Quarries and mines lose hours when an oversize rock bridges the mouth of the primary crusher. Clearing it by hand is dangerous, and a mobile excavator is seldom free. Their crushing-plant supplier needs a fixed hydraulic rock breaker boom that stands beside the crusher, breaks the rock and rakes the pieces in. One operator steers it by eye, by radio, from a safe place.

It works outdoors in dust, rain and shock, on several shifts. If oil or current fails, the arm must stay where it is. Wearing parts must be replaceable on site. The power unit and control cabinet stand apart and already exist.

The maker is a heavy-equipment builder with machining, plate work, welding, heat treatment and painting. It has the usual suppliers of castings, forgings, plastics, bearings, hydraulics and controls.

| Need | Target or limit |
|---|---|
| Volume | 30 a year |
| Working field, tool upright | 3.5 to 6 m from the swing axis, point from mounting level to 2.5 m below |
| Swing | endless, 12 deg/s, reached in 1 s at any reach |
| Raising the boom | 8 deg/s |
| Blow | 1.5 kJ |
| Load at the tool's point, besides the hammer | 400 kg |
| Press on the rock | 15 kN |
| Room behind the swing axis | 1.2 m |
| Mass without power unit | 5 t at most |
| Oil supply | 120 L/min at 250 bar |
| Oil couplings, ISO 8434-1 | 20 S for pressure and return, 10 L for drain and load sense |
| Current | 24 V, 10 A at most |
| Foundation | 24 anchors M24 on a 990 mm circle |

The designer's answer:

**What the field asks of the arm**

The tool must stand upright anywhere from 3.5 to 6 m out, with its point down to 2.5 m below the mounting. A hammer for 1.5 kJ is about 2.2 m long from its pin to its point, so the pin itself must travel well above and below the foot of the boom. I settle on a boom of 4500 mm and a dipper of 2500, with the foot pin 1120 above the mounting. With the dipper right out, 38.5 degrees below the boom's line, the hammer pin is 6.64 m from the foot pin.

The worst load is that pose with the hammer level and 400 kg at its point. I estimate 1000 kg for the hammer with its bracket, 600 for the dipper and 1300 for the boom. The moment at the foot is (400 x 8.8 + 1000 x 7.6 + 600 x 5.5 + 1300 x 2.2) x 9.81, or about 170 kN m. That tips the pedestal as well.

**Turning without a stop**

A post swung by two cylinders is simple, but it cannot turn endlessly. I take a bought four-point ball slewing ring with 70 inner teeth of module 10, so the teeth lie inside, away from the rock. Thirty M20 bolts on 930 mm hold the deck, and thirty on 790 the pedestal. The most loaded one sees 4 x 170 / (30 x 0.79) = 29 kN.

The outstretched arm has about 115,000 kg m² of inertia. Reaching 12 deg/s in one second takes 24 kN m. A 75 cm³ piston motor gives 239 N m at 200 bar. Through 25:1 in the reducer and 5:1 at the ring that is 30 kN m, or about 25 after losses. The margin is thin and stays open: if the test falls short, the motor must grow, and the fork at the elbow be worked out again for the harder sideways load.

The ring wants flat seats. Pedestal and turret are therefore welded and stress relieved with 5 mm of stock on the seats, then faced and ground. The deck's dowel holes are reamed in one set-up with the drive's pilot, which fixes the backlash.

**A lever that lasts over the whole lift**

Two lift cylinders of bore 105 push 346 kN together at 200 bar. At full reach their lever is 640 mm, which gives 210 kN m after 5% of friction, against the 170. One cylinder would need a bore of about 150 and would have to run in the middle. With the boom right down, the outer half of the cylinder overlaps the boom's box in side view, so it must lie beside the box. Hence two, 480 apart.

A straight boom with its lift pin on the line between the end pins loses its lever at the bottom stop, with 126 mm left. That is 41 kN m, too little to raise the arm with its dipper out. Bending the boom through 51 degrees along its back puts the pin 815 above that line. The lever is then 450 mm at the bottom and 418 at the top.

The boom is a box with 12 mm sides and 12 x 326 flanges. The moment at the knee is about 120 kN m. Even at 520 deep the section has 2.9 million mm³, so the static stress is about 42 MPa. I want it low, because the seams see shock all day. At the tip the box opens into a fork, where the slew's twist bends the sides, so 15 mm liners double them to well inside the closed box.

**Dipper and hammer**

The dipper cylinder, bore 125 and rod 70, lies on the boom's back. With the dipper level and right out it must pull 58 kN m, and it gives 63. The tilt cylinder, bore 105, works through rockers and a link. It needs 18 kN m with the hammer level and gives 19.5. Both are close at full load, and heavier hammers are ruled out.

Each cylinder carries its own double counterbalance valve, so a burst hose or lost supply should leave the arm standing. The slew has a spring-applied brake.

The hammer's power cell is bought. It sits in a welded box between polyurethane buffers 40 thick, squeezed by 6, so the box does not take the bare blow. Twelve M20 bolts hold the bracket that closes the box.

**Plate, pins and bushes**

At 30 a year, castings for knee and elbow would each need patterns and would be slow to change. I build everything large from S355 plate, laser cut, or flame cut where it is thick, and rolled where it bends. Each boom side is five lengths butt-welded together. Bosses are turned from hollow bar and bored in line after welding. Ribs and cross walls are welded in before the last plate closes each box.

Pins are hardened 42CrMo4: 80 mm at foot and elbow, 70 at the lift and dipper cylinders and the bracket, 60 in the tilt linkage. The main pivots run in greased bronze. The cylinder eyes are narrower: 258 kN on the 70 x 62 mm left beside groove and chamfers is about 60 MPa, so they get case-hardened steel bushes. Nothing is welded to a rod; its eye is screwed in.

**Oil across the turning joint**

Valves on the foundation would send ten working lines through the rotary union. With a five-section proportional valve on the turret's rear shelf, only pressure, return, drain and load sense cross it, plus 24 V through a slip ring. From the valve, six hoses arch to steel tubes clamped on the boom's back. Four more loop across the elbow and two drop to the hammer. The arching hoses are about 1.7 to 1.8 m long, to leave slack with the boom right down.

**Putting it together**

The foundation is anchored first, then come pedestal, slewing ring and turret. Union, drive and valve follow. The boom is pinned at its foot, then the lift cylinders, the dipper and its cylinder, the boom's tubes, the linkage and the hammer. For service, the union lifts out upward, its lower hoses are reached through a hatch in the drum, and the tool's retainers come out through slots in the hammer box.

**Against the brief**

- Volume: met. Plate work and turned parts suit 30 a year.
- Working field: met. The upright tool covers 2.75 to 6.70 m over the whole depth.
- Swing: endless, met. 12 deg/s in 1 s is to be tested, since it takes 24 kN m of the 25 there are.
- Raising: met. At 8 deg/s the lift cylinders take 96 L/min at most, of the 120.
- Blow: met, by the bought cell's rating of 1500 J.
- 400 kg at the point: met at the boom, 170 kN m against 210 at full reach, and about 116 against 137 at the top of its lift, where the lever is shortest. Dipper, 58 against 63, and tilt, 18 against 19.5, are to be tested. Starting in 1 s takes 193 of the 200 bar at the boom and 198 at the dipper, to be tested too. Whichever falls short needs a larger bore.
- Press: met. The arm's weight alone gives about 18 kN at full reach.
- Room behind: the shelf's corners reach 0.80 m and the hoses about 0.9 with the boom 20 degrees under its top stop. With the boom right up it is to be tested.
- Mass: 4.4 t by estimate, to be weighed.
- Oil couplings: met, two 20 S and two 10 L in the drum's wall.
- Oil supply: to be tested. 250 bar less union, valve and lines should leave the 200 I count on.
- Current: met, 6 A at most.
- Foundation: met, 24 anchors M24 on 990 mm.
- Standing still when oil or current fails: the valves on the cylinders and the slew's brake are there for it; to be tested.
- Wearing parts on site: met for tool, buffers, seals and bushes, which are pinned, bolted, screwed or pressed in. The wear strips and rock bars are welded and must be cut off; the buyer must say if that will do, or they must be bolted.
- Shock on several shifts: not shown. The seams' fatigue life must be worked out before release, as 42 MPa is only static.
- Dust and rain: the pivots are sealed and the receiver is IP65; valve coils and slip ring must be ordered to match.
- Radio: the receiver is there; the operator's transmitter isn't in the model yet and must be added.

Two more weak spots remain. No sensor keeps the hammer off the boom or the platform; the operator does. And the long rods have an estimated factor of 1.9 against buckling at full stroke, which wants a test. Either could hurt someone near the arm, so every way into its reach on foot must be fenced, with gate switches that cut the 24 V and so stop it. That need is missed: the model that follows has neither fence nor switches, and it can't be released without them. Their layout hangs on each crusher's platform and walkways, which the brief doesn't give. Still to be worked out from the site's plan are the gates' places and the fence's line. It must lie outside the 8.8 m from the swing axis that the tool's point can reach, and far enough out for flying rock and for the arm to stop before anyone gets to it. How the switches join the existing cabinet's stop circuit has to be settled with the plant's supplier.

design.py (build123d, millimetres) builds the pieces and their assembly, and ends with product, the parts list, where each made piece names the folder of its shop programs. Its other words: bodies: what moves as one, the first standing still; joins: how the copies of a body hold; joints: a tree, each at 0 in the pose drawn; stops: copies that meet at the end of a range; loops: pins that close a linkage; couples: gears, screws, belts and cables; cables: drawn only; order: each copy with the way it comes from, and how far; show: about six seconds of the product at work; stands: false if it is held, hung or bolted down; mounted: what a wall, door or bench holds; digs: goes into the ground; yearly: how many are made in a year; spec: the ratings, loads, sizes and flows of such a product; drives: what moves each axis; tools: tool points with their payload; unit: two parts of one bought reducer or screw. Part 1 of 5:

FILE: design.py
"""Fixed hydraulic rock breaker boom: pedestal, slewing turret, gooseneck boom, dipper and hammer."""
import math
from collections import defaultdict, namedtuple

from build123d import *


# Axes. A link is drawn with X along it, Y toward its back and Z along its pins.
FOOT_PIN = (-20, 1120)
BOOM_L, DIPPER_L, BRACKET_L, ROCKER_L, LINK_L = 4500, 2500, 440, 530, 430
BOOM_ANGLE, DIPPER_ANGLE, HAMMER_ANGLE = 36.5, -134.5, 4
LIFT_PIN, KNEE_PIN, LIFT_X = (410, 620), (1900, 815), 240
CROWD_PIN, HEEL_PIN = (2530, 1020), (-575, 200)
TILT_PIN, ROCKER_PIN = (330, 580), (2140, 30)

# Pivots: shims set the side play, and the cylinders' eyes float on their pins
BIG, MID, SMALL = 80, 70, 60
PIN_PLAY, BUSH_PRESS, SIDE_PLAY, EYE_PLAY, ROOT_GAP = 0.1, 0.09, 0.5, 2, 0.3
BUSH_WALL, BUSH_COLLAR, BUSH_FLANGE, FOOT_FEED_AT = 7.5, 17.5, 5, 10
RING_GROOVE, FLUTES, FLUTE_D, FLUTE_DEPTH, FLUTE_LAND = (6, 1.5), 4, 16, 1.2, 7  # a bush's grease grooves: one round its middle (width, depth), and flutes along it
SEAL_WALL, SEAL_W, SHIM_T, EYE_BUSH_HOLE, EYE_BUSH_GROOVE = 5, 4, 1.5, 3, (4, 1.5)  # the groove: radius and depth
BUSH_L = {BIG: 80, MID: 70, SMALL: 60}
EYE_W = {MID: 76, SMALL: 66}
LUG_IN = {d: w / 2 + EYE_PLAY for d, w in EYE_W.items()}
BOSS_HALF, FORK_IN = 134, 141
KEEPER_T, KEEPER_W, KEEPER_L, KEEPER_BITE, KEEPER_PITCH, KEEPER_M = 10, 40, 130, 10, 90, 12
PIN_HEAD, PIN_TAIL, SLOT_R = 25, 4, 0.5
COLLAR_D, COLLAR_L, SPIGOT_WALL, CROSS_AT, CROSS_D = 100, 35, 10, 21, 13
GREASE_M, GREASE_PITCH, GREASE_OFF, GREASE_D, NIPPLE_DEPTH = 10, 1, 16, 5, 10
PIN_NIPPLE_M, PIN_NIPPLE_PITCH = 14, 1.5  # a pin's grease way reaches the middle of its bush, which is too deep for a thinner drill

# Foundation and pedestal. Both faces of the base joint and both seats of the slewing ring have SEAT_STOCK on them until they are welded and stress relieved.
ANCHOR_D, ANCHOR_T, ANCHOR_PCD, ANCHORS = 1060, 25, 990, 24
SEAT_D, SEAT_BORE, SEAT_T, SEAT_M, SEAT_DEPTH = 900, 780, 55, 20, 36
BASE_D, BASE_T, BASE_PCD, BASE_BOLTS, BASE_BORE, M20_CLEAR = 920, 45, 850, 36, 660, 22
DRUM_D, DRUM_T, DRUM_H, DRUM_SEAM = 750, 20, 168, 1
VENT, VENT_ANGLE, GUARD = (80, 60), 194, (120, 100)
HATCH, HATCH_ANGLE, HATCH_LAP, HATCH_T, HATCH_M, DRUM_SEAM_ANGLE = (300, 110), 90, 22, 3, 8, 132
BULKHEAD_ANGLES, SMALL_BULKHEAD_ANGLES = (-97, -80), (-48, -36)
PLUG_ANGLE, PLUG_M, PLUG_PITCH, PLUG_L = -63, 20, 1.5, 45
TOP_D, TOP_T, SEAT_STOCK, PILOT_D = 850, 45, 5, 8
BAR_W, BAR_T, BAR_PLAY = 160, 20, 1.5
BASE_Z = ANCHOR_T + SEAT_T
DRUM_Z = BASE_Z + BASE_T
RING_Z = DRUM_Z + DRUM_H + TOP_T

# Slewing ring and drive
RING_D, RACE_D, RING_H, RING_STEP, BALL_D, BALLS = 990, 860, 65, 12, 30, 60
INNER_PCD, OUTER_PCD, RING_BOLTS = 790, 930, 30
DOWEL_D, DOWEL_L, DOWEL_DEPTH, DOWEL_ANGLE = 16, 50, 25, 174
MODULE, RING_TEETH, PINION_TEETH, SHIFT, BACKLASH, STAGE_RATIO = 10, 70, 14, 0.4, 0.6, 5
DRIVE_Y = -MODULE * (RING_TEETH - PINION_TEETH) / 2
DRIVE_PILOT, DRIVE_FLANGE, DRIVE_FLANGE_T, DRIVE_PCD, DRIVE_BOLTS, DRIVE_M = 200, 330, 25, 285, 12, 16
GEAR_CASE_H, GEAR_RIB_T, MOTOR_H, MOTOR_BLOCK, MOTOR_PCD, MOTOR_SCREWS = 205, 10, 190, 150, 210, 12
UNION_D, UNION_FLATS, UNION_FLANGE, UNION_FLANGE_T, UNION_PCD, UNION_M = 100, 80, 156, 20, 132, 10
UNION_FOOT, UNION_INLET_Z, UNION_PORTS, UNION_H = -285, (-255, -205), (70, 125), 230  # from the deck

# Turret
DECK_D, DECK_T, DECK_SEAT_D = 1000, 60, 850
BREATHER_M, BREATHER_PITCH, BREATHER_ANGLE, TOOTH_GREASE_ANGLE, DECK_THREAD = 27, 2, -117, -128, 22
DECK_Z = RING_Z + RING_STEP + RING_H + DECK_T - SEAT_STOCK
CHEEK_IN, CHEEK_T, CHEEK_BACK, NOSE_R, SLING_AT, SLING_HOLE = 280, 30, -330, 80, (-175, 1170), 30
CHEEK_OUT = CHEEK_IN + CHEEK_T
CHEEK_BOSS_D, CHEEK_BOSS_L, LUG_T = 145, 30, 30
GUSSET_Y, GUSSET_T, GUSSET_W, GUSSET_H = -150, 25, 135, 560
WALL_Y, WALL_T, WALL_H, TIE_Y, TIE_H = -108, 20, 500, 290, 110
HOSE_WAY, HOSE_WAY_Z, HOSE_WAY_R, TRIM_T, TRIM_LAP = (440, 340), 210, 50, 3, 10
SHELF_Z, SHELF_T, SHELF_FRONT, SHELF_BACK, ARM_H = 1025, 12, -360, -750, 120
FLAG_L, FLAG_T, FLAG_M = 170, 15, 16
BADGE_AT, BADGE_PITCH, BADGE_M = (40, 1000), 100, 8
RECEIVER, RECEIVER_DROP, RECEIVER_PLATE_T, RECEIVER_SCREWS, RECEIVER_M, RECEIVER_FOOT = (165, 165, 85), 135, 8, (135, 135), 6, 9
VALVE_Y, VALVE_H, VALVE_D, SECTION_W, VALVE_FEET, VALVE_M = -620, 110, 170, 50, (420, 110), 10

# Boom: its side is a belt round four circles (x, y, radius); a negative radius is hollow
FOOT, BELLY, TIP, BACK = (0, 0, 100), (1980, -990, -1510), (BOOM_L, 0, 100), (1895, 395, 690)
BOOM_T, BOOM_W, FOOT_W = 12, 326, 430
BOSS_SEAM, FOOT_SEAM, KNEE_SEAM, TOP_SEAM, OUTER_SEAM, TOP_END, BOTTOM_END = 195, 620, 1250, 1400, 1800, 290, 310
DIAPHRAGM_T, RIB_T, RIB_H = 8, 12, 120
DRAIN_D, DRAIN_ANGLE, DRAIN_OFF = 10, -120, 120
CROWD_LUG = (-110, 310)  # its foot, from under its pin
FOOT_BOSS_D, FOOT_BOSS_L, FOOT_TUBE_D, TUBE_WALL = 145, 100, 133, 12
FOOT_HALF = CHEEK_IN - CHEEK_BOSS_L - SIDE_PLAY - SHIM_T - BUSH_FLANGE
KNEE_TUBE_D, KNEE_DISC_D, KNEE_DISC_T, KNEE_SPIGOT, KNEE_LOCK_AT = 130, 280, 10, 30, 25
KNEE_BOSS_D = (170, 120)
KNEE_DISC_OUT = FORK_IN + BOOM_T + KNEE_DISC_T
EYE_HALF = LUG_IN[MID]
FORK_T, FORK_L = 30, 320
LINER_T, LINER_FROM, LINER_TAPER, LINER_L = 15, 60, 480, 750  # from the tip
FORK_OUT = FORK_IN + BOOM_T + FORK_T
LIFTING_EYE, LIFTING_EYE_T = (1955, 1175), 20
SIDE_BOSS_AT, SIDE_BOSS, SIDE_BOSS_M = (2100, 970), (25, 15), 10
LINE_GUIDE_AT, GUIDE_DEPTH, LINE_HOOKS = 260, 12, (55, 345)
GREASE_BLOCK, GREASE_POINTS, GREASE_STEP, GREASE_BLOCK_AT = (130, 30, 40), 5, 24, (530, 100)
LINE_CLIP, LINE_CLIP_WALL, LINE_CLIP_FOOT, LINE_CLIPS = (64, 20), 5, 18, (1050, 1350, 1710)

# Tubes on the boom's back: (distance from the middle, diameter)
CROWD_TUBE, TILT_TUBE, HAMMER_TUBE = (60, 20), (120, 20), (172, 25)
TUBE_H, TUBE_START, TUBE_KNEE_ANGLE, TUBE_BEND, LINE_WALL = 50, 770, 12, 100, 3
TILT_TUBE_END, HAMMER_TUBE_END = 480, 130  # from the tip; the inner pair stops clear of the dipper's heel
UNION_AT, UNION_BODY = {TILT_TUBE: 1930, HAMMER_TUBE: 1850}, 30  # from the tip, and between the tubes' ends
CLAMP_T, CLAMP_GAP, CLAMP_CAP, CLAMP_M, CLAMP_DEPTH, CLAMP_PAD, TIP_CLAMP_AT = 20, 2, 25, 8, 20, (66, 110, 8), 190
Clamp = namedtuple("Clamp", "tubes bolts left right foot sole")
TRIPLE = Clamp((CROWD_TUBE, TILT_TUBE, HAMMER_TUBE), (90, 145), 38, 196, 150, 0)
DOUBLE = Clamp((TILT_TUBE, HAMMER_TUBE), (145,), 100, 196, 150, CLAMP_PAD[2])
TIP_CLAMP = Clamp((HAMMER_TUBE,), (145,), 130, 196, FORK_IN + BOOM_T, -BOOM_T)
SINGLE = Clamp(((0, HAMMER_TUBE[1]),), (-26, 26), -38, 38, 38, 0)

# Dipper
DIPPER_T, DIPPER_W, DIPPER_IN, DOUBLER_T = 10, 240, 102, 8
DIPPER_OUT = DIPPER_IN + DIPPER_T
NOSE_D, ROCKER_BOSS_D, ELBOW_BOSS_D, NOSE_HALF = 130, 116, 150, 52
NOSE_X = DIPPER_L - math.sqrt(NOSE_D**2 / 4 - NOSE_HALF**2)
HEEL = (-480, 300, 0)
DIPPER_BACK = [(NOSE_X, NOSE_HALF, 0), (2155, -60, 200), (-75, -120, 600), (-325, 310, 120), HEEL]
DIPPER_FACE = [HEEL, (-30, 45, 150), (NOSE_X, -NOSE_HALF, 0)]
FACE_SEAM = 370
DIPPER_WALLS = (450, 1500)
HEEL_LUG, TILT_LUG = (330, 5), (-130, -425)  # their feet, along the face and the back
TILT_LUG_T, STRIP_L, STRIP_H, STRIP_W, STRIP_X = 25, 740, 20, 25, 80
SIDE_TUBE = [(860, 270, 0), (1370, 90, -TUBE_BEND), (1530, 130, 0)]

# Linkage
ROCKER_T, ROCKER_R, LINK_T, LINK_IN, LINK_HALF, LINK_BOSS_D, LINK_WEB_T = 30, 60, 25, 70, 40, 110, 12
LINK_BOSS_IN, LINK_BUSH_L = EYE_W[SMALL] / 2 + BUSH_FLANGE + EYE_PLAY, 23
LINK_GREASE_AT = (LINK_BUSH_L + BOSS_HALF - LINK_BOSS_IN - BUSH_L[SMALL]) / 2

# Hammer: X runs down the tool from the dipper's nose pin
EAR_T, EAR_R, EAR_DROP, EAR_WEB, CAP_T, CAP_SIZE = 30, 80, 165, (75, 20), 25, (470, 550)
CAP_BOLT_X, CAP_BOLT_STEP, CAP_BOLT_ROWS, CAP_WASHER_T = 205, 94, 6, 3
TOOL_Y, BOX_IN, BOX_T, PANEL_T = 235, 145, 20, 12
BOX_TOP, BOX_STEP = EAR_DROP + 2 * CAP_T, 1010
BOX_FRONT, BOX_BACK, BOX_BULGE, BOX_LIP = 127, -127, -175, 22  # inner faces, from the tool
WINDOWS, WINDOW_W = ((290, 480), (570, 810)), 190
BUFFER_T, BUFFER_STEP, BUFFER_SQUEEZE, BUFFER_HOLE, FRAME_T, FRAME_R, FRAME_PLAY, SNOUT_D, SNOUT_L = 40, 10, 6, 50, 25, 10, 0.3, 140, 60
CELL, CELL_STEP, FRONT_HEAD_L, CYLINDER_L, BACK_HEAD_L = (250, 230), 20, 590, 500, 278
CYLINDER_TOP = FRONT_HEAD_L + CYLINDER_L
CELL_L = CYLINDER_TOP + BACK_HEAD_L
CELL_SOLE = EAR_DROP + CAP_T + BUFFER_T - BUFFER_SQUEEZE + CELL_L
BOX_BOTTOM = CELL_SOLE + BUFFER_T - BUFFER_SQUEEZE
TIE_RODS, TIE_D, TOOL_D, TOOL_L, TOOL_TOP, TOOL_FLOAT = (180, 160), 36, 100, 1000, 390, 40
ACCUMULATOR_M, ACCUMULATOR_Z, STOP_PIN_D, STOP_PIN_Y = 36, 845, 16, 95
TOOL_POINT, TOOL_GREASE_Z, TOOL_HEAD, TOOL_SHOULDER = 16, 320, 80, 330
RETAINER, RETAINER_Z, BLOW, OVERRUN, HAMMER_PORTS, HAMMER_PORT_Z, PORT_BOSS = (30, 60), 250, 90, 25, 124, 950, 50

# Cylinders, with Z from the base pin: pad is where the holding valve sits, clock how far round the barrel, swing how far the barrel turns
Ram = namedtuple("Ram", "name bore wall rod stroke closed pin pad clock swing")
LIFT = Ram("Lift", 105, 7.5, 63, 1000, 1535, MID, 450, 0, (-82, 17))
CROWD = Ram("Dipper", 125, 10, 70, 1020, 1720, MID, 500, -90, (-4, 6))
TILT = Ram("Tilt", 105, 7.5, 63, 880, 1410, SMALL, 570, 0, (-9, 1))
CAP_BACK, CAP_END, CAP_SPIGOT, CAP_PORT, ROOT_FACE = 100, 150, 10, 125, 1
PISTON_L, PISTON_SOCKET, STOP_LAND, STOP_RELIEF = 90, 20, 7, 2
PISTON_M, PISTON_PITCH, PISTON_SCREW_L, PISTON_DEPTH, PISTON_SEAT, PISTON_WASHER = 30, 2, 110, 52, 13, (31.4, 47, 5.8)
PISTON_RING, PISTON_RING_GROOVE = (41, 3), (4, 2.3)  # bore and cord; width and depth
NECK_L, NECK_FLARE, STUD_M, STUD_PITCH, STUD_L, STUD_RELIEF, STUD_LOCK_AT = 51, 9, 36, 2, 50, (33, 2.5), 14  # the relief: diameter and radius
STUD_TAPPED, STUD_DRILLED = STUD_L + 4, STUD_L + 10
SLEEVE_L, SLEEVE_LAP, SLEEVE_LAND, SLEEVE_WALL, HEAD_PORT, GLAND_L, GLAND_PITCH, LEAD_IN = 150, 40, 10, 11, 33, 155, 2, (1.5, 5.5)
ROD_PLAY, SPIGOT_PLAY, REGISTER_STEP, REGISTER_L, GLAND_SEAT_END = 0.07, 0.05, 0.5, 31, 104
GLAND_RIM, SPANNER_HOLE, GLAND_WAY, GLAND_LOCK_M, GLAND_LOCK_AT = 12, (7, 7), 8, 8, 130
CUSHION_L, CUSHION_ROOM, CUSHION_PLAY, CUSHION_TAPER, SPEAR_D, NOSE_WALL = 24, 42, 0.16, (0.25, 16), 56, 5
CHECK_M, CHECK_PITCH, CHECK_THREAD, CHECK_NOSE, BYPASS_AT = 12, 1.5, 14, 18, 21  # the bypass lies beside the nose, so far under the cap's outside
CHECK_SPOT, CHECK_COLLAR, CHECK_HEAD, CHECK_RING = (25, 2), (22, 4), (17, 10), (14, 2, 1.5)  # the ring: bore, cord and the depth of its seat
PISTON_SEAL, WEAR_BAND = (55, 10, 5), (15, 25, 1.5)  # grooves: start, width, depth
GLAND_GALLERY, GLAND_RING, ROD_SEAL, WIPER, WIPER_MOUTH = (HEAD_PORT - 7, 14, 4), (46, 7.6, 4), (124, 10, 5), (147, 6, 4), 2.5
BACK_UP_T = 1.7
PIPE_D, PIPE_WALL, PIPE_H, PIPE_BEND, PIPE_IN = 20, 3, 40, 36, 12
PAD, SADDLE, PAD_SCREWS, PAD_M, PAD_DEPTH, PAD_PORTS, PAD_WAY = (70, 58, 90), 7, (50, 60), 8, 18, 40, 14
BAND_W, BAND_T, BAND_EAR, BAND_GAP, BAND_M, BAND_BOLT_H, BAND_DEPTH = 25, 6, 12, 2, 10, 14, 25
PORT_BLOCK, PORT_FLAT = (40, 50), (50, 3)  # the block: side and height; its flat on the sleeve: length and depth
HOLDING_H, HOLDING_PORTS, PORT_RING, OIL_BAR = 50, 36, (16, 2.5, 1.9), 250  # the ring: bore, cord and the depth of its seat

# Hose fittings: ISO 8434-1 cone ends on ISO 9974 metric ports. The hoses are SAE 100R19 for 280 bar, which bend to R65 (DN8), R90 (DN12) and R120 (DN20).
Hose = namedtuple("Hose", "thread pitch stud flats stem sleeve sleeve_l d tube")
GREASE_HOSE = Hose(GREASE_M, GREASE_PITCH, 7, 12, 7, 11, 14, 8, 0)
HOSE_8 = Hose(14, 1.5, 12, 19, 11, 20, 30, 15, 0)
HOSE_12 = Hose(22, 1.5, 14, 27, 16, 28, 40, 22, TILT_TUBE[1])
HOSE_20 = Hose(27, 2, 16, 34, 22, 37, 48, 30, HAMMER_TUBE[1])
TUBE_NUT_L = 22
# Bulkhead couplings to ISO 8434-1, 20 S and 10 L, with studs long enough for the drum's wall: the swivel nut's flats and engaged length, the seat's mouth and depth, the lock nut's height
Coupling = namedtuple("Coupling", "size hose nut engaged mouth cone lock_nut")
COUPLING_20 = Coupling(20, HOSE_20._replace(thread=30, stud=48, flats=41), 36, 14, 22.9, 7, 9)
COUPLING_8 = Coupling(8, HOSE_8._replace(thread=16, stud=40, flats=22), 19, 9, 12.3, 5, 6)

UP = (Align.CENTER, Align.CENTER, Align.MIN)
DOWN = (Align.CENTER, Align.CENTER, Align.MAX)
CUT = Mode.SUBTRACT
FLIP = Rot(180, 0, 0)


def toward(angle):
    return Vector(math.cos(math.radians(angle)), math.sin(math.radians(angle)))


def heading(a, b):
    return math.degrees(math.atan2(b[1] - a[1], b[0] - a[0]))


def tangent(a, b, off=0):
    """Start, end and heading of a belt's run from circle a to circle b, moved outward by off."""
    angle = heading(a, b) + math.degrees(math.asin((a[2] - b[2]) / math.dist(a[:2], b[:2])))
    out = toward(angle - 90)
    return Vector(a[:2]) + out * (a[2] + off), Vector(b[:2]) + out * (b[2] + off), angle


def on_run(a, b, s, off=0):
    """The point s along that run; a negative s counts back from its end."""
    start, end, angle = tangent(a, b, off)
    return tuple((end if s < 0 else start) + toward(angle) * s)


def belt_edges(circles, off=0, closed=False):
    ring = [*circles, circles[0]] if closed else circles
    runs = [tangent(a, b, off) for a, b in zip(ring, ring[1:])]
    edges = []
    for run, after in zip(runs, runs[1:] + runs[:1] if closed else runs[1:] + [None]):
        edges.append(Edge.make_line(run[0], run[1]))
        if after and (after[0] - run[1]).length > 1e-6:
            edges.append(Edge.make_tangent_arc(run[1], toward(run[2]), after[0]))
    return edges


def upward(edges):
    face = Face(Wire(edges))
    return face if face.normal_at().Z > 0 else -face


def belt(*circles):
    """A plate's outline, anticlockwise round circles (x, y, r) and through corners (x, y)."""
    return upward(belt_edges([(*c, 0)[:3] for c in circles], closed=True))


def strap(circles, thickness):
    """The section of a plate that is bent along an open belt, on its outside."""
    inner, outer = belt_edges(circles), belt_edges(circles, thickness)
    return upward([*inner, *outer, Edge.make_line(inner[0] @ 0, outer[0] @ 0), Edge.make_line(inner[-1] @ 1, outer[-1] @ 1)])


def half_section(*points):
    """Half the section of a round piece, through (radius, z)."""
    return Face(Wire.make_polygon([(r, 0, z) for r, z in points]))


def ring_section(bore, outside, z0, z1, edge=0):
    a, b = bore / 2, outside / 2
    if not edge:
        return half_section((a, z0), (b, z0), (b, z1), (a, z1))
    return half_section((a + edge, z0), (b - edge, z0), (b, z0 + edge), (b, z1 - edge), (b - edge, z1), (a + edge, z1), (a, z1 - edge), (a, z0 + edge))


def drilled(d, depth):
    """The room that a twist drill leaves, down from z = 0."""
    return Solid.revolve(half_section((0, 0), (d / 2, 0), (d / 2, -depth), (0, -depth - d / 2 / math.tan(math.radians(59)))), 360, Axis.Z)


def teeth_outline(count, inner, outer, thicker):
    """Involute teeth of the slew gears between two radii, the first on +X."""
    pressure = math.radians(20)
    base = MODULE * count / 2 * math.cos(pressure)
    half = (math.pi / 2 + 2 * SHIFT * math.tan(pressure) + thicker / MODULE) / count + math.tan(pressure) - pressure
    flank = [(r, math.degrees(half - math.tan(a := math.acos(min(base / r, 1))) + a)) for r in (max(inner, base), (inner + outer) / 2, outer)]
    edges = []
    for k in range(count):
        rise, fall, after = ([toward(360 * n / count + side * a) * r for r, a in flank] for n, side in ((k, -1), (k, 1), (k + 1, -1)))
        root = [fall[0], *(p.normalized() * inner for p in (fall[0], after[0]) if inner < base), after[0]]
        edges += [Edge.make_three_point_arc(*rise), Edge.make_line(rise[2], fall[2]), Edge.make_three_point_arc(*fall[::-1])]
        edges += [Edge.make_line(p, q) for p, q in zip(root, root[1:])]
    return upward(edges)


def facing(origin, normal, x_dir=None):
    """A place whose Z points along normal."""
    return Location(Plane(origin=origin, x_dir=x_dir, z_dir=normal))


def round_about(diameter, count, start=0):
    return [Rot(0, 0, start + 360 * k / count) * Pos(diameter / 2, 0) for k in range(count)]


def corners(width, height):
    return [(x * width / 2, y * height / 2) for x in (-1, 1) for y in (-1, 1)]


def keeper_offset(pin):
    return pin / 2 - KEEPER_BITE + KEEPER_W / 2


def keeper_holes(centre, pin, angle):
    return [Pos(*centre[:2]) * Rot(0, 0, angle) * Pos(keeper_offset(pin), y) for y in (-KEEPER_PITCH / 2, KEEPER_PITCH / 2)]


# Points on the boom's four straight edges, counted from the foot and from the tip
def low_top(s, off=0):
    return on_run(BACK, FOOT, -s, off)


def low_bottom(s, off=0):
    return on_run(FOOT, BELLY, s, off)


def far_top(s, off=0):
    return on_run(TIP, BACK, s, off)


def far_bottom(s, off=0):
    return on_run(BELLY, TIP, -s, off)


LOW_TOP_ANGLE, LOW_BOTTOM_ANGLE = tangent(BACK, FOOT)[2] + 180, tangent(FOOT, BELLY)[2]
FAR_TOP_ANGLE, FAR_BOTTOM_ANGLE = tangent(TIP, BACK)[2] - 180, tangent(BELLY, TIP)[2]
LOW_ANGLE, FAR_ANGLE = (LOW_TOP_ANGLE + LOW_BOTTOM_ANGLE) / 2, (FAR_TOP_ANGLE + FAR_BOTTOM_ANGLE) / 2
FLARE = math.degrees(math.atan((FOOT_W - BOOM_W) / 2 / FOOT_SEAM))
FOOT_WRAP = [low_top(FOOT_SEAM), FOOT, low_bottom(FOOT_SEAM)]
KNEE_TOP = [far_top(OUTER_SEAM), BACK, low_top(TOP_SEAM)]
BOOM_BOTTOM = [low_bottom(FOOT_SEAM), BELLY, far_bottom(BOTTOM_END)]
HEEL_FACE = [*DIPPER_FACE[:2], on_run(*DIPPER_FACE[1:], FACE_SEAM)]
CROWD_AT = (Vector(CROWD_PIN) - tangent(TIP, BACK)[0]).dot(toward(FAR_TOP_ANGLE + 180))
LIFT_KEEPER, FORK_KEEPER, CROWD_KEEPER, HEEL_KEEPER, TILT_KEEPER = 180, FAR_ANGLE + 180, FAR_TOP_ANGLE + 180, 45, -100


def boom_tube_path(tube):
    """Centre line of a tube on the boom's back, from the foot outward, with two bends over the knee, or one for the inner pair."""
    lift, far = BOOM_T + TUBE_H, BACK[2] + BOOM_T + TUBE_H - TUBE_BEND
    bends = [(*tuple(Vector(BACK[:2]) + toward((a + TUBE_KNEE_ANGLE) / 2 + 90) * (far / math.cos(math.radians(a - TUBE_KNEE_ANGLE) / 2)))[:2], -TUBE_BEND) for a in (LOW_TOP_ANGLE, FAR_TOP_ANGLE)]
    if tube == CROWD_TUBE:
        return [low_top(TUBE_START, lift), bends[0], tuple(Vector(BACK[:2]) + toward(TUBE_KNEE_ANGLE + 90) * (BACK[2] + lift) + toward(TUBE_KNEE_ANGLE) * 60)]
    return [low_top(TUBE_START, lift), *bends, far_top(UNION_AT[tube] + UNION_BODY / 2, lift)]


def outer_tube_length(tube):
    """The straight length from the union to the boom's tip."""
    return UNION_AT[tube] - UNION_BODY / 2 - (TILT_TUBE_END if tube == TILT_TUBE else HAMMER_TUBE_END)


def barrel_d(ram):
    return ram.bore + 2 * ram.wall


def barrel_end(ram):
    return CAP_END + CAP_SPIGOT + PISTON_L + ram.stroke


def register_d(ram):
    return barrel_d(ram) - 2 * REGISTER_STEP


def gland_thread(ram):
    return ram.bore + 8


def eye_flat(pin):
    return pin - 18


def rod_length(ram):
    return ram.closed - eye_flat(ram.pin) - NECK_L - (CAP_END + CAP_SPIGOT + PISTON_L - PISTON_SOCKET)


def head_pipe_length(ram):
    return barrel_end(ram) + HEAD_PORT - PORT_BLOCK[0] / 2 - ram.pad - PAD[2] / 2 + 2 * PIPE_IN


def cap_pipe_path(ram):
    """Centre line (along the barrel, outward) of the pipe from the valve pad to the cap."""
    r = barrel_d(ram) / 2
    return [(ram.pad - PAD[2] / 2 + PIPE_IN, r + PIPE_H, 0), (CAP_PORT + PIPE_BEND, r + PIPE_H - PIPE_BEND, PIPE_BEND), (CAP_PORT, r - PIPE_IN, 0)]


def outlet(hose, elbow):
    """Where the hose leaves a fitting, with Z along the hose."""
    neck, bend = hose.flats * 0.7, hose.stem * 1.2
    return facing((bend + hose.sleeve_l, 0, neck + bend), (1, 0, 0)) if elbow else Pos(0, 0, neck + hose.sleeve_l)


# ---- Foundation and pedestal

def make_anchor_ring():
    with BuildPart() as ring:
        Cylinder(ANCHOR_D / 2, ANCHOR_T, align=UP)
        Hole(BASE_BORE / 2)
        with PolarLocations(ANCHOR_PCD / 2, ANCHORS):
            Hole(14)
    return ring.part


def make_seat_ring():
    with BuildPart() as ring:
        Cylinder(SEAT_D / 2, SEAT_T, align=UP)
        Hole(SEAT_BORE / 2)
        with Locations((0, 0, SEAT_T)), PolarLocations(BASE_PCD / 2, BASE_BOLTS):
            Hole(SEAT_M / 2, SEAT_DEPTH)
        with PolarLocations(BASE_PCD / 2, BASE_BOLTS // 2):
            Hole(PILOT_D / 2)  # every other hole runs on, for the screws that hold it while it is faced
    return ring.part


def make_base_flange():
    with BuildPart() as flange:
        Cylinder(BASE_D / 2, BASE_T, align=UP)
        Hole(BASE_BORE / 2)
        with PolarLocations(BASE_PCD / 2, BASE_BOLTS):
            Hole(M20_CLEAR / 2)
    return flange.part


def drum_port(angle):
    return Rot(0, 0, angle) * facing((DRUM_D / 2, 0, DRUM_H / 2), (1, 0, 0), (0, 0, 1))


DRUM_MIDDLE = (DRUM_D - DRUM_T) / 2
DRUM_OPENINGS = ((VENT, VENT_ANGLE), (HATCH, HATCH_ANGLE))
BULKHEADS = [(a, coupling) for coupling, angles in ((COUPLING_20, BULKHEAD_ANGLES), (COUPLING_8, SMALL_BULKHEAD_ANGLES)) for a in angles]
DRUM_PORTS = [*((a, coupling.hose.thread + 1) for a, coupling in BULKHEADS), (PLUG_ANGLE, PLUG_M)]
HATCH_ARC, HATCH_H = math.degrees((HATCH[0] + 2.5 * HATCH_LAP) / DRUM_MIDDLE), HATCH[1] + 1.5 * HATCH_LAP
HATCH_SCREWS = [Pos(0, 0, z) * drum_port(HATCH_ANGLE + math.degrees(s / DRUM_MIDDLE)) for s, z in corners(HATCH[0] + 1.4 * HATCH_LAP, HATCH[1])]


def make_drum():
    """Rolled from its seam, with a vent, a hatch and the bulkhead's ports."""
    seam = math.degrees(DRUM_SEAM / DRUM_MIDDLE)
    with BuildPart() as drum:
        revolve(ring_section(DRUM_D - 2 * DRUM_T, DRUM_D, 0, DRUM_H).rotate(Axis.Z, DRUM_SEAM_ANGLE + seam / 2), Axis.Z, 360 - seam)
        for (width, height), angle in DRUM_OPENINGS:
            arc = math.degrees(width / DRUM_MIDDLE)
            opening = ring_section(DRUM_D - 4 * DRUM_T, DRUM_D + DRUM_T, (DRUM_H - height) / 2, (DRUM_H + height) / 2)
            revolve(opening.rotate(Axis.Z, angle - arc / 2), Axis.Z, arc, mode=CUT)
        for angle, d in DRUM_PORTS:
            with Locations(drum_port(angle)):
                Hole(d / 2, 2 * DRUM_T)
        with Locations(*HATCH_SCREWS):
            Hole(HATCH_M / 2, 2 * DRUM_T)
    return drum.part


def make_hatch():
    """Covers the way to the rotary union's hoses."""
    with BuildPart() as hatch:
        section = ring_section(DRUM_D, DRUM_D + 2 * HATCH_T, (DRUM_H - HATCH_H) / 2, (DRUM_H + HATCH_H) / 2)
        revolve(section.rotate(Axis.Z, HATCH_ANGLE - HATCH_ARC / 2), Axis.Z, HATCH_ARC)
        with Locations(*HATCH_SCREWS):
            Hole(HATCH_M / 2 + 1, DRUM_T)
    return hatch.part


def make_vent_guard():
    """Stands across the drum behind the vent, and keeps hands from the pinion."""
    with BuildPart() as guard:
        Box(*GUARD, HATCH_T, align=UP)
    return guard.part


def make_union_bar():
    """Keeps the rotary union's spindle from turning, and lets it float."""
    with BuildPart() as bar:
        with BuildSketch():
            Circle(BASE_BORE / 2)
            Rectangle(BASE_D, BAR_W, mode=Mode.INTERSECT)
            RectangleRounded(UNION_D + 2 * BAR_PLAY, UNION_FLATS + 2 * BAR_PLAY, 10, mode=CUT)
        extrude(amount=BAR_T)
    return bar.part


def make_ring_flange():
    with BuildPart() as flange:
        Cylinder(TOP_D / 2, TOP_T, align=UP)
        Hole(BASE_BORE / 2)
        with PolarLocations(INNER_PCD / 2, RING_BOLTS):
            Hole(SEAT_M / 2)
        with PolarLocations(INNER_PCD / 2, 2, DOWEL_ANGLE):
            Hole(DOWEL_D / 2)
    return flange.part


# ---- Turret

# With the breather out, a key reaches the inner ring's screws one by one. The nipple beside it greases the teeth.
BREATHER_AT, TOOTH_GREASE_AT = (Pos(toward(angle) * d / 2) * Pos(0, 0, DECK_T) for angle, d in ((BREATHER_ANGLE, INNER_PCD), (TOOTH_GREASE_ANGLE, MODULE * RING_TEETH)))


def make_deck():
    with BuildPart() as deck:
        Cylinder(DECK_D / 2, DECK_T, align=UP)
        Hole(UNION_D / 2 + 3)
        revolve(ring_section(DECK_SEAT_D, DECK_D, 0, SEAT_STOCK), Axis.Z, mode=CUT)  # the slewing ring's seat
        with Locations((0, 0, SEAT_STOCK)), PolarLocations(OUTER_PCD / 2, RING_BOLTS):
            Hole(SEAT_M / 2, SEAT_DEPTH)
        with Locations((0, 0, SEAT_STOCK)), PolarLocations(OUTER_PCD / 2, 2, DOWEL_ANGLE):
            Hole(DOWEL_D / 2, DOWEL_DEPTH + 3)
        with Locations((0, DRIVE_Y)):
            Hole(DRIVE_PILOT / 2)
            with PolarLocations(DRIVE_PCD / 2, DRIVE_BOLTS, 15):
                Hole(DRIVE_M / 2)
        with Locations((0, 0, DECK_T)), PolarLocations(UNION_PCD / 2, 4, 45):
            Hole(UNION_M / 2, DECK_THREAD)
            Hole((UNION_M - 1.5) / 2)
        for at, m, pitch, depth in ((BREATHER_AT, BREATHER_M, BREATHER_PITCH, DECK_THREAD), (TOOTH_GREASE_AT, GREASE_M, GREASE_PITCH, NIPPLE_DEPTH)):
            with Locations(at):
                Hole(m / 2, depth)
                Hole((m - pitch) / 2)
    return deck.part


def make_cheek():
    with BuildPart() as cheek:
        extrude(belt((CHEEK_BACK, DECK_Z), (-60, DECK_Z), (-60, 660), (20, 715, -25), (95, 660), (95, DECK_Z), (375, DECK_Z), (*LIFT_PIN, NOSE_R),
                     (355, 765, -60), (0, 1155, 55), (*SLING_AT, 40), (CHEEK_BACK, SHELF_Z + SHELF_T)), amount=CHEEK_T)
        with Locations(SLING_AT):
            Hole(SLING_HOLE / 2)
        with Locations(FOOT_PIN):
            Hole(BIG / 2)
            with Locations((-FLAG_L, 0)):
                Hole(FLAG_M / 2)
        with Locations(LIFT_PIN):
            Hole(MID / 2)
        with Locations(*keeper_holes(LIFT_PIN, MID, LIFT_KEEPER)):
            Hole(KEEPER_M / 2)
        with Locations(BADGE_AT), GridLocations(BADGE_PITCH, 0, 2, 1):
            Hole(BADGE_M / 2)
    return cheek.part


def plain_boss(bore, outside, length):
    with BuildPart() as boss:
        revolve(ring_section(bore, outside, 0, length, 1), Axis.Z)
    return boss.part


def make_cheek_boss():
    return plain_boss(BIG, CHEEK_BOSS_D, CHEEK_BOSS_L)


def lug(outline, thickness, centre, pin, keeper):
    with BuildPart() as plate:
        extrude(outline, amount=thickness)
        with Locations(centre):
            Hole(pin / 2)
        with Locations(*keeper_holes(centre, pin, keeper)):
            Hole(KEEPER_M / 2)
    return plate.part


def plain_plate(outline, thickness):
    with BuildPart() as plate:
        extrude(outline, amount=thickness)
    return plate.part


def make_lift_lug():
    return lug(belt((TIE_Y - 60, DECK_Z), (440, DECK_Z), (*LIFT_PIN, NOSE_R), (TIE_Y - 20, DECK_Z + TIE_H + 30)), LUG_T, LIFT_PIN, MID, LIFT_KEEPER)


def make_lug_tie():
    half = LIFT_X - LUG_IN[MID] - LUG_T
    return plain_plate(belt((-half, 0), (half, 0), (half, TIE_H), (-half, TIE_H)), WALL_T)


def make_turret_gusset():
    return plain_plate(belt((20, 0), (GUSSET_W, 0), (GUSSET_W, 80), (25, GUSSET_H), (0, GUSSET_H), (0, 20)), GUSSET_T)


def make_turret_wall():
    with BuildPart() as wall:
        with BuildSketch():
            Rectangle(2 * CHEEK_IN, WALL_H, align=(Align.CENTER, Align.MIN))
            with Locations((0, HOSE_WAY_Z)):
                RectangleRounded(*HOSE_WAY, HOSE_WAY_R, mode=CUT)
        extrude(amount=WALL_T)
    return wall.part


def make_edge_trim():
    """A rubber channel round the wall's hose way."""
    def outline(grown):
        return Pos(0, HOSE_WAY_Z) * RectangleRounded(HOSE_WAY[0] + 2 * grown, HOSE_WAY[1] + 2 * grown, HOSE_WAY_R + grown)

    section, plate = outline(TRIM_LAP) - outline(-TRIM_T), make_turret_wall()
    with BuildPart() as trim:
        extrude(Pos(0, 0, -TRIM_T) * section, amount=WALL_T + 2 * TRIM_T)
        add(plate, mode=CUT)
    return trim.part


def make_shelf_arm():
    front = CHEEK_BACK + 110
    return plain_plate(belt((SHELF_BACK, SHELF_Z), (SHELF_BACK, SHELF_Z - 45), (SHELF_BACK + 90, SHELF_Z - ARM_H), (front, SHELF_Z - ARM_H), (front, SHELF_Z)), SHELF_T)


def make_shelf():
    with BuildPart() as shelf:
        with BuildSketch():
            with Locations((0, (SHELF_FRONT + SHELF_BACK) / 2)):
                RectangleRounded(2 * CHEEK_IN + 16, SHELF_FRONT - SHELF_BACK, 10)
        extrude(amount=SHELF_T)
        with Locations((0, VALVE_Y)), GridLocations(*VALVE_FEET, 2, 2):
            Hole(VALVE_M / 2)
    return shelf.part


def make_receiver_plate():
    with BuildPart() as plate:
        with BuildSketch():
            with Locations((0, 20)):
                RectangleRounded(RECEIVER[0] - 10, RECEIVER_DROP + 105, 10, align=(Align.CENTER, Align.MAX))
        extrude(amount=RECEIVER_PLATE_T)
        with GridLocations(BADGE_PITCH, 0, 2, 1):
            Hole(4.5)
        with Locations((0, -RECEIVER_DROP)), GridLocations(*RECEIVER_SCREWS, 2, 2):
            Hole(RECEIVER_M / 2)
    return plate.part


def make_name_plate():
    with BuildPart() as plate:
        with BuildSketch():
            with Locations((0, -20)):
                RectangleRounded(140, 75, 5)
        extrude(amount=SHIM_T)
        with GridLocations(BADGE_PITCH, 0, 2, 1):
            Hole(4.5)
    return plate.part


# ---- Boom

def bent_plate(path, thickness, width):
    with BuildPart() as plate:
        extrude(strap(path, thickness), amount=width / 2, both=True)
    return plate.part


DRAIN_AT = facing(toward(DRAIN_ANGLE) * (FOOT[2] + BOOM_T) + Vector(0, 0, DRAIN_OFF), toward(DRAIN_ANGLE))


def make_foot_wrap():
    """Top and bottom of the flared foot, rolled round it in one. The hole at its lowest point drains and vents the box."""
    with BuildPart() as wrap:
        extrude(strap(FOOT_WRAP, BOOM_T), amount=FOOT_W / 2, both=True)
        for start, angle in ((tangent(BACK, FOOT)[1], LOW_TOP_ANGLE), (tangent(FOOT, BELLY)[0], LOW_BOTTOM_ANGLE)):
            with BuildSketch(Plane(start, toward(angle), toward(angle - 90))):
                for side in (1, -1):
                    add(belt(*[(0, side * FOOT_W / 2), (FOOT_SEAM, side * BOOM_W / 2), (FOOT_SEAM + 1, side * FOOT_W)][::side]))
            extrude(amount=2 * BOOM_T, both=True, mode=CUT)
        with Locations(DRAIN_AT):
            Hole(DRAIN_D / 2, 2 * BOOM_T)
    return wrap.part


def make_knee_top():
    return bent_plate(KNEE_TOP, BOOM_T, BOOM_W)


def flat_strip(length, width, thickness):
    return plain_plate(belt((0, -width / 2), (length, -width / 2), (length, width / 2), (0, width / 2)), thickness)


def make_lower_top():
    return flat_strip(TOP_SEAM - FOOT_SEAM, BOOM_W, BOOM_T)


def make_outer_top():
    return flat_strip(OUTER_SEAM - TOP_END, BOOM_W, BOOM_T)


def make_boom_bottom():
    return bent_plate(BOOM_BOTTOM, BOOM_T, BOOM_W)


def flared_side(keep):
    """Stands at the flare's angle, so its square edges touch the wrap with one corner."""
    corner = Vector(low_top(FOOT_SEAM)).rotate(Axis.Z, -LOW_ANGLE)
    end, half = corner.X / math.cos(math.radians(FLARE)) - 0.55, corner.Y - 0.1
    with BuildPart() as side:
        extrude(belt((0, 0, FOOT[2] - 0.25), (end, -half), (end, half)), amount=BOOM_T)
        Hole(FOOT_BOSS_D / 2 + 0.9)
        split(bisect_by=Plane.YZ.offset(BOSS_SEAM), keep=keep)
    return side.part


def make_foot_end():
    return flared_side(Keep.BOTTOM)


def make_foot_side():
    return flared_side(Keep.TOP)


def make_lower_side():
    return plain_plate(belt(low_bottom(FOOT_SEAM), low_bottom(KNEE_SEAM), low_top(KNEE_SEAM), low_top(FOOT_SEAM)), BOOM_T)


def make_knee_side():
    with BuildPart() as side:
        extrude(belt(low_bottom(KNEE_SEAM), BELLY, far_bottom(OUTER_SEAM), far_top(OUTER_SEAM), BACK, low_top(KNEE_SEAM)), amount=BOOM_T)
        with Locations(KNEE_PIN):
            Hole((KNEE_TUBE_D + ROOT_GAP) / 2)
    return side.part


def make_outer_side():
    with BuildPart() as side:
        extrude(belt(far_bottom(OUTER_SEAM), TIP, far_top(OUTER_SEAM)), amount=BOOM_T)
        with Locations(TIP[:2]):
            Hole((BIG + ROOT_GAP) / 2)
    return side.part


def make_fork_plate():
    r = TIP[2] - 14
    return lug(belt((0, 0, r), (-FORK_L + 30, 45, 30), (-FORK_L + 30, -45, 30)), FORK_T, (0, 0), BIG, 180)


def make_fork_liner():
    """Doubles a side from the elbow to well inside the closed box, where the slew's twist bends the fork."""
    tail = Vector(TIP[:2]) - toward(FAR_ANGLE) * (LINER_L - 40)
    with BuildPart() as liner:
        extrude(belt(far_bottom(LINER_TAPER), far_bottom(LINER_FROM), far_top(LINER_FROM), far_top(LINER_TAPER), (tail.X, tail.Y, 40)), amount=LINER_T)
        with Locations(TIP[:2]):
            Hole(ELBOW_BOSS_D / 2 + 12)
    return liner.part


def diaphragm(width, height, thickness=DIAPHRAGM_T):
    """A cross wall; its clipped corners clear the long seams and let the box breathe."""
    with BuildPart() as wall:
        with BuildSketch() as plan:
            Rectangle(width, height)
            chamfer(plan.vertices(), 20)
        extrude(amount=thickness)
    return wall.part


def make_foot_diaphragm():
    return diaphragm(2 * FORK_IN, math.dist(low_top(FOOT_SEAM + 40), low_bottom(FOOT_SEAM + 40)))


def make_knee_diaphragm():
    return diaphragm(2 * FORK_IN, math.dist(low_top(KNEE_SEAM + 40), low_bottom(KNEE_SEAM + 40)))


def make_outer_diaphragm():
    return diaphragm(2 * FORK_IN, math.dist(far_top(OUTER_SEAM - 60), far_bottom(OUTER_SEAM - 60)))


def make_fork_wall():
    """Welded all round, it seals the box's tip."""
    with BuildPart() as wall:
        Box(2 * (FORK_IN - LINER_T), math.dist(far_top(FORK_L), far_bottom(FORK_L)), BOOM_T, align=UP)
    return wall.part


def make_boom_rib():
    """Carries an end of the dipper cylinder's lugs across to the sides."""
    return diaphragm(2 * FORK_IN, RIB_H, RIB_T)


def make_foot_boss():
    with BuildPart() as boss:
        revolve(ring_section(BIG + 2 * BUSH_WALL, FOOT_BOSS_D, 0, FOOT_BOSS_L, 1), Axis.Z)
        with Locations(facing((0, FOOT_BOSS_D / 2, FOOT_BOSS_L - FOOT_FEED_AT), (0, 1, 0))):
            Hole(GREASE_M / 2, NIPPLE_DEPTH)
            Hole((GREASE_M - GREASE_PITCH) / 2, FOOT_BOSS_D / 2)
    return boss.part


def plain_tube(outside, wall, length):
    with BuildPart() as tube:
        Cylinder(outside / 2, length, align=UP)
        Hole(outside / 2 - wall)
    return tube.part


def make_foot_tube():
    return plain_tube(FOOT_TUBE_D, TUBE_WALL, 2 * (FOOT_HALF - FOOT_BOSS_L))


def make_knee_tube():
    return plain_tube(KNEE_TUBE_D, TUBE_WALL, 2 * KNEE_DISC_OUT)


def make_knee_disc():
    return plain_tube(KNEE_DISC_D, (KNEE_DISC_D - KNEE_TUBE_D - ROOT_GAP) / 2, KNEE_DISC_T)


def make_knee_boss():
    """A cross bolt through its hub locks the knee pin."""
    spigot, end, bore = KNEE_TUBE_D / 2 - TUBE_WALL - 0.6, LIFT_X - EYE_HALF - KNEE_DISC_OUT, MID / 2
    foot, hub = (d / 2 for d in KNEE_BOSS_D)
    with BuildPart() as boss:
        revolve(half_section((bore + 1, -KNEE_SPIGOT), (spigot - 1, -KNEE_SPIGOT), (spigot, 1 - KNEE_SPIGOT), (spigot, 0), (foot, 0), (foot, 6), (hub, 11),
                             (hub, end - 1), (hub - 1, end), (bore + 1, end), (bore, end - 1), (bore, 1 - KNEE_SPIGOT)), Axis.Z)
        with Locations(facing((0, 0, KNEE_LOCK_AT), (1, 0, 0))):
            Hole(CROSS_D / 2)
    return boss.part


def make_crowd_lug():
    toe, tail = (CROWD_AT + s for s in CROWD_LUG)
    return lug(belt(far_top(tail, BOOM_T), far_top(toe, BOOM_T), (*CROWD_PIN, NOSE_R), far_top(tail, BOOM_T + 20)), LUG_T, CROWD_PIN, MID, CROWD_KEEPER)


def make_lifting_eye():
    with BuildPart() as eye:
        with BuildSketch():
            add(belt((LIFTING_EYE[0] - 90, LIFTING_EYE[1] - 110), (LIFTING_EYE[0] + 80, LIFTING_EYE[1] - 110), (*LIFTING_EYE, 45)))
            with Locations(BACK[:2]):
                Circle(BACK[2] + BOOM_T, mode=CUT)
            with Locations(LIFTING_EYE):
                Circle(20, mode=CUT)
        extrude(amount=LIFTING_EYE_T)
    return eye.part


def make_side_boss():
    with BuildPart() as boss:
        revolve(ring_section(SIDE_BOSS_M, SIDE_BOSS[0], 0, SIDE_BOSS[1]), Axis.Z)
    return boss.part


GUIDE_HOLE = facing((50, 22, CLAMP_T / 2), (0, 1, 0))


def make_line_guide():
    with BuildPart() as guide:
        extrude(belt((0, 0), (110, 0), (110, 40), (95, 40), (95, 22), (0, 22)), amount=CLAMP_T)
        with Locations(GUIDE_HOLE):
            Hole(CLAMP_M / 2, GUIDE_DEPTH)
    return guide.part


def make_line_clip():
    """A bridge over the grease lines; near the foot, a loop to tie them to."""
    (width, height), wall = LINE_CLIP, LINE_CLIP_WALL
    with BuildPart() as clip:
        with BuildSketch():
            Rectangle(width + 2 * wall, height + wall, align=(Align.CENTER, Align.MIN))
            Rectangle(width + 2 * LINE_CLIP_FOOT, wall, align=(Align.CENTER, Align.MIN))
            RectangleRounded(width, 2 * height, 4, mode=CUT)
        extrude(amount=KEEPER_T)
    return clip.part


def make_grease_block():
    length, height, width = GREASE_BLOCK
    with BuildPart() as block:
        Box(length, height, width, align=(Align.CENTER, Align.MIN, Align.MIN))
        with Locations((0, height - 12)), GridLocations(GREASE_STEP, 0, GREASE_POINTS, 1):
            Hole(GREASE_M / 2)
    return block.part


def line(path, outside, wall):
    with BuildPart() as tube:
        route = Wire(belt_edges(path))
        with BuildSketch(Plane(route @ 0, (0, 0, 1), route % 0)):
            Circle(outside / 2)
            Circle(outside / 2 - wall, mode=CUT)
        sweep(path=route)
    return tube.part


def make_dipper_line():
    return line(boom_tube_path(CROWD_TUBE), CROWD_TUBE[1], LINE_WALL)


def make_tilt_line():
    return line(boom_tube_path(TILT_TUBE), TILT_TUBE[1], LINE_WALL)


def make_hammer_line():
    return line(boom_tube_path(HAMMER_TUBE), HAMMER_TUBE[1], LINE_WALL)


def make_outer_line(tube):
    return plain_tube(tube[1], LINE_WALL, outer_tube_length(tube))


def make_side_line():
    return line(SIDE_TUBE, HAMMER_TUBE[1], LINE_WALL)


def clamp_half(clamp, outline, hole, depth):
    with BuildPart() as half:
        extrude(outline, amount=CLAMP_T)
        for x, d in clamp.tubes:
            with Locations((x, TUBE_H)):
                Hole(d / 2)
        with Locations(*[facing((x, TUBE_H, CLAMP_T / 2), (0, 1, 0)) for x in clamp.bolts]):
            Hole(hole / 2, depth)
    return half.part


def make_clamp_base(clamp):
    top = TUBE_H - CLAMP_GAP / 2
    overhang = [(clamp.right, top - 24)] if clamp.foot < clamp.right else []
    return clamp_half(clamp, belt((clamp.left, clamp.sole), (clamp.foot, clamp.sole), *overhang, (clamp.right, top), (clamp.left, top)), CLAMP_M, CLAMP_DEPTH + CLAMP_GAP / 2)


def make_clamp_pad():
    with BuildPart() as pad:
        with BuildSketch():
            RectangleRounded(*CLAMP_PAD[:2], 10)
        extrude(amount=CLAMP_PAD[2])
    return pad.part


def make_clamp_cap(clamp):
    low, high = TUBE_H + CLAMP_GAP / 2, TUBE_H + CLAMP_CAP
    return clamp_half(clamp, belt((clamp.left, low), (clamp.right, low), (clamp.right - 5, high - 5, 5), (clamp.left + 5, high - 5, 5)), CLAMP_M + 1, 2 * CLAMP_CAP)

# ---- Dipper

def make_dipper_side():
    with BuildPart() as side:
        extrude(belt(*DIPPER_BACK, *DIPPER_FACE[1:]), amount=DIPPER_T)
        for centre, d in (((0, 0), ELBOW_BOSS_D), (ROCKER_PIN, ROCKER_BOSS_D), ((DIPPER_L, 0), NOSE_D)):
            with Locations(centre):
                Hole((d + ROOT_GAP) / 2)
        with Locations((NOSE_X - 110, 0)):
            Hole(DRAIN_D / 2)  # vent and drain
    return side.part


def make_dipper_back():
    return bent_plate(DIPPER_BACK, DIPPER_T, DIPPER_W)


def make_heel_face():
    return bent_plate(HEEL_FACE, DIPPER_T, DIPPER_W)


def make_dipper_face():
    return flat_strip(math.dist(HEEL_FACE[-1], DIPPER_FACE[-1]), DIPPER_W, DIPPER_T)


def make_dipper_doubler():
    with BuildPart() as plate:
        extrude(belt((-10, 0, 90), (820, -35, 40), (900, 140, 60), (0, 370, 70), (-250, 280, 70)), amount=DOUBLER_T)
        Hole((ELBOW_BOSS_D + ROOT_GAP) / 2)
    return plate.part


def dipper_span(x):
    """The inside of the dipper's face and back at a cross wall."""
    edges = [tangent(*DIPPER_FACE[1:]), tangent(*DIPPER_BACK[1:3])]
    return [start.Y + (at - start.X) * math.tan(math.radians(angle)) for (start, _, angle), at in zip(edges, (x + DIAPHRAGM_T,) * 2)]


def make_upper_dipper_wall():
    low, high = dipper_span(DIPPER_WALLS[0])
    return diaphragm(2 * DIPPER_IN, high - low)


def make_lower_dipper_wall():
    low, high = dipper_span(DIPPER_WALLS[1])
    return diaphragm(2 * DIPPER_IN, high - low)


def make_dipper_rib():
    return diaphragm(2 * DIPPER_IN, RIB_H, RIB_T)


def make_elbow_boss():
    return plain_boss(BIG + 2 * BUSH_WALL, ELBOW_BOSS_D, 2 * BOSS_HALF)


def make_rocker_boss():
    return plain_boss(SMALL + 2 * BUSH_WALL, ROCKER_BOSS_D, 2 * BOSS_HALF)


def make_nose_boss():
    return plain_boss(MID + 2 * BUSH_WALL, NOSE_D, 2 * BOSS_HALF)


def make_heel_lug():
    base = [on_run(*DIPPER_FACE[:2], s, DIPPER_T) for s in HEEL_LUG]
    return lug(belt(*base, (*HEEL_PIN, 85)), LUG_T, HEEL_PIN, MID, HEEL_KEEPER)


def make_tilt_lug():
    base = [on_run(*DIPPER_BACK[1:3], s, DIPPER_T) for s in TILT_LUG]
    return lug(belt(*base, (*TILT_PIN, 68)), TILT_LUG_T, TILT_PIN, SMALL, TILT_KEEPER)


def wear_bar(length):
    return plain_plate(belt((0, 0), (length, 0), (length, 5), (length - 50, STRIP_H), (50, STRIP_H), (0, 5)), STRIP_W)


def make_wear_strip():
    return wear_bar(STRIP_L)


# ---- Linkage

def make_rocker():
    with BuildPart() as rocker:
        extrude(belt((0, 0, ROCKER_R), (130, -245, -200), (ROCKER_L - 130, -245, -200), (ROCKER_L, 0, ROCKER_R), (ROCKER_L - 130, 245, -200), (130, 245, -200)), amount=ROCKER_T)
        with Locations((0, 0), (ROCKER_L, 0)):
            Hole((SMALL + ROOT_GAP) / 2 + SPIGOT_WALL)
    return rocker.part


def make_collar(pin, spigot=0):
    """With a spigot, it reaches through the plate that it is welded to."""
    a, b, c = pin / 2, pin / 2 + SPIGOT_WALL, COLLAR_D / 2
    foot = [(b - 1, -spigot), (b, 1 - spigot), (b, 0), (c, 0)] if spigot else [(c - 1, 0), (c, 1)]
    with BuildPart() as collar:
        revolve(half_section((a, 1 - spigot), (a + 1, -spigot), *foot, (c, COLLAR_L - 1), (c - 1, COLLAR_L), (a + 1, COLLAR_L), (a, COLLAR_L - 1)), Axis.Z)
        with Locations(facing((0, 0, CROSS_AT), (1, 0, 0))):
            Hole(CROSS_D / 2)
    return collar.part


LINK_GREASE_PORT = facing((0, LINK_BOSS_D / 2, LINK_GREASE_AT), (0, 1, 0))


def make_link_boss():
    """Its nipple opens between its two bushes."""
    with BuildPart() as boss:
        add(plain_boss(SMALL + 2 * BUSH_WALL, LINK_BOSS_D, BOSS_HALF - LINK_BOSS_IN))
        with Locations(LINK_GREASE_PORT):
            Hole(GREASE_M / 2, NIPPLE_DEPTH)
            Hole((GREASE_M - GREASE_PITCH) / 2, LINK_BOSS_D / 2)
    return boss.part


def make_link_side():
    with BuildPart() as side:
        extrude(belt((0, -LINK_HALF), (LINK_L, -LINK_HALF), (LINK_L, LINK_HALF), (0, LINK_HALF)), amount=LINK_T)
        Hole(LINK_BOSS_D / 2)
        with Locations((LINK_L, 0)):
            Hole(NOSE_D / 2)
    return side.part


def make_link_web():
    with BuildPart() as web:
        with BuildSketch():
            with Locations((LINK_L / 2, 0)):
                Rectangle(LINK_L - 180, 2 * LINK_IN)
            with Locations((LINK_L - 90, 0)):
                SlotOverall(380, 100, mode=CUT)
        extrude(amount=LINK_WEB_T)
    return web.part


# ---- Hammer bracket and box

def make_ear():
    with BuildPart() as ear:
        extrude(belt((EAR_DROP, -25), (EAR_DROP, BRACKET_L + 55), (0, BRACKET_L, EAR_R), (-330, BRACKET_L / 2, -300), (0, 0, EAR_R)), amount=EAR_T)
        with Locations((0, 0), (0, BRACKET_L)):
            Hole((MID + ROOT_GAP) / 2 + SPIGOT_WALL)
    return ear.part


def make_ear_web():
    return flat_strip(EAR_WEB[0], 2 * FORK_IN, EAR_WEB[1])


def make_bracket_plate():
    with BuildPart() as plate:
        with BuildSketch():
            RectangleRounded(*CAP_SIZE, 25)
        extrude(amount=CAP_T)
        with GridLocations(2 * CAP_BOLT_X, CAP_BOLT_STEP, 2, CAP_BOLT_ROWS):
            Hole(M20_CLEAR / 2)
        with GridLocations(2 * CAP_BOLT_X, 0, 2, 1):
            Hole(DOWEL_D / 2)
    return plate.part


def box_room(back, play=0):
    """The box's inside, seen along the tool."""
    x, y0, y1 = BOX_IN - play, back + play, BOX_FRONT - play
    return belt((-x, y0), (x, y0), (x, y1), (-x, y1))


def make_box_flange():
    with BuildPart() as flange:
        add(make_bracket_plate())
        extrude(box_room(BOX_BULGE), amount=CAP_T, mode=CUT)
    return flange.part


def make_box_side():
    front, back, bulge = BOX_FRONT + PANEL_T + BOX_LIP, BOX_BACK - PANEL_T - BOX_LIP, BOX_BULGE - PANEL_T - BOX_LIP
    with BuildPart() as side:
        extrude(belt((BOX_TOP, bulge - 40), (BOX_TOP + 260, bulge), (BOX_STEP + 20, bulge), (BOX_STEP + 120, back), (BOX_BOTTOM, back), (BOX_BOTTOM, front),
                     (BOX_TOP + 300, front), (BOX_TOP, front + 85)), amount=BOX_T)
        with BuildSketch():
            with Locations((420, -20), (700, -50)):
                SlotOverall(90, 45)  # inspection slots
            with Locations((CELL_SOLE - RETAINER_Z, 0)), GridLocations(0, 2 * STOP_PIN_Y, 1, 2):
                Circle(STOP_PIN_D / 2 + 6)  # the stop pins are driven out here to change the tool
        extrude(amount=BOX_T, mode=CUT)
    return side.part


def panel(top, bottom):
    return belt((top, -BOX_IN), (bottom, -BOX_IN), (bottom, BOX_IN), (top, BOX_IN))


def retainer_panel(top, grease_hole=False):
    """Lets the tool's retainers out."""
    with BuildPart() as plate:
        with BuildSketch():
            add(panel(top, BOX_BOTTOM))
            with Locations((CELL_SOLE - RETAINER_Z, 0)), GridLocations(0, TOOL_D, 1, 2):
                SlotOverall(RETAINER[1] + 25, RETAINER[0] + 20, mode=CUT)
            if grease_hole:
                with Locations((CELL_SOLE - TOOL_GREASE_Z, 0)):
                    Circle(15, mode=CUT)
        extrude(amount=PANEL_T)
    return plate.part


def make_front_panel():
    return retainer_panel(BOX_TOP)


def make_window_panel():
    with BuildPart() as plate:
        with BuildSketch():
            add(panel(BOX_TOP, BOX_STEP))
            for top, bottom in WINDOWS:
                with Locations(((top + bottom) / 2, 0)):
                    RectangleRounded(bottom - top, WINDOW_W, 10, mode=CUT)
        extrude(amount=PANEL_T)
    return plate.part


def make_step_panel():
    return plain_plate(panel(BOX_BULGE - PANEL_T, BOX_BACK - PANEL_T), PANEL_T)


def make_step_gusset():
    step = BOX_BACK - BOX_BULGE
    return plain_plate(belt((0, 0), (0, -step), (8, -step), (70, -8), (70, 0)), PANEL_T)


def make_lower_panel():
    return retainer_panel(BOX_STEP - 20, grease_hole=True)


def make_box_sole():
    with BuildPart() as sole:
        with BuildSketch():
            RectangleRounded(2 * (BOX_IN + BOX_T + 20), 2 * (BOX_FRONT + PANEL_T + BOX_LIP + 20), 20)
        extrude(amount=CAP_T)
        Hole(SNOUT_D / 2 + 5)
    return sole.part


def make_box_gusset():
    return plain_plate(belt((0, 0), (60, 0), (60, 15), (12, 220), (0, 220)), PANEL_T)


def make_rock_bar():
    return wear_bar(190)


def buffer(back):
    """Cast polyurethane of 90 Shore A, which bears oil and chisel paste. The bracket's bolts squeeze it by 15%, and it bulges into its holes.
    Only its raised pad bears, on the cell's end and on the strip of the wear frame that the cell's ledge backs; its rim centres it in the box."""
    with BuildPart() as pad:
        extrude(box_room(back, SIDE_PLAY), amount=BUFFER_T - BUFFER_STEP)
        Box(*CELL, BUFFER_T, align=UP)
        Hole(SNOUT_D / 2 + 2)
        with GridLocations(*TIE_RODS, 2, 2):
            Hole(BUFFER_HOLE / 2)
    return pad.part
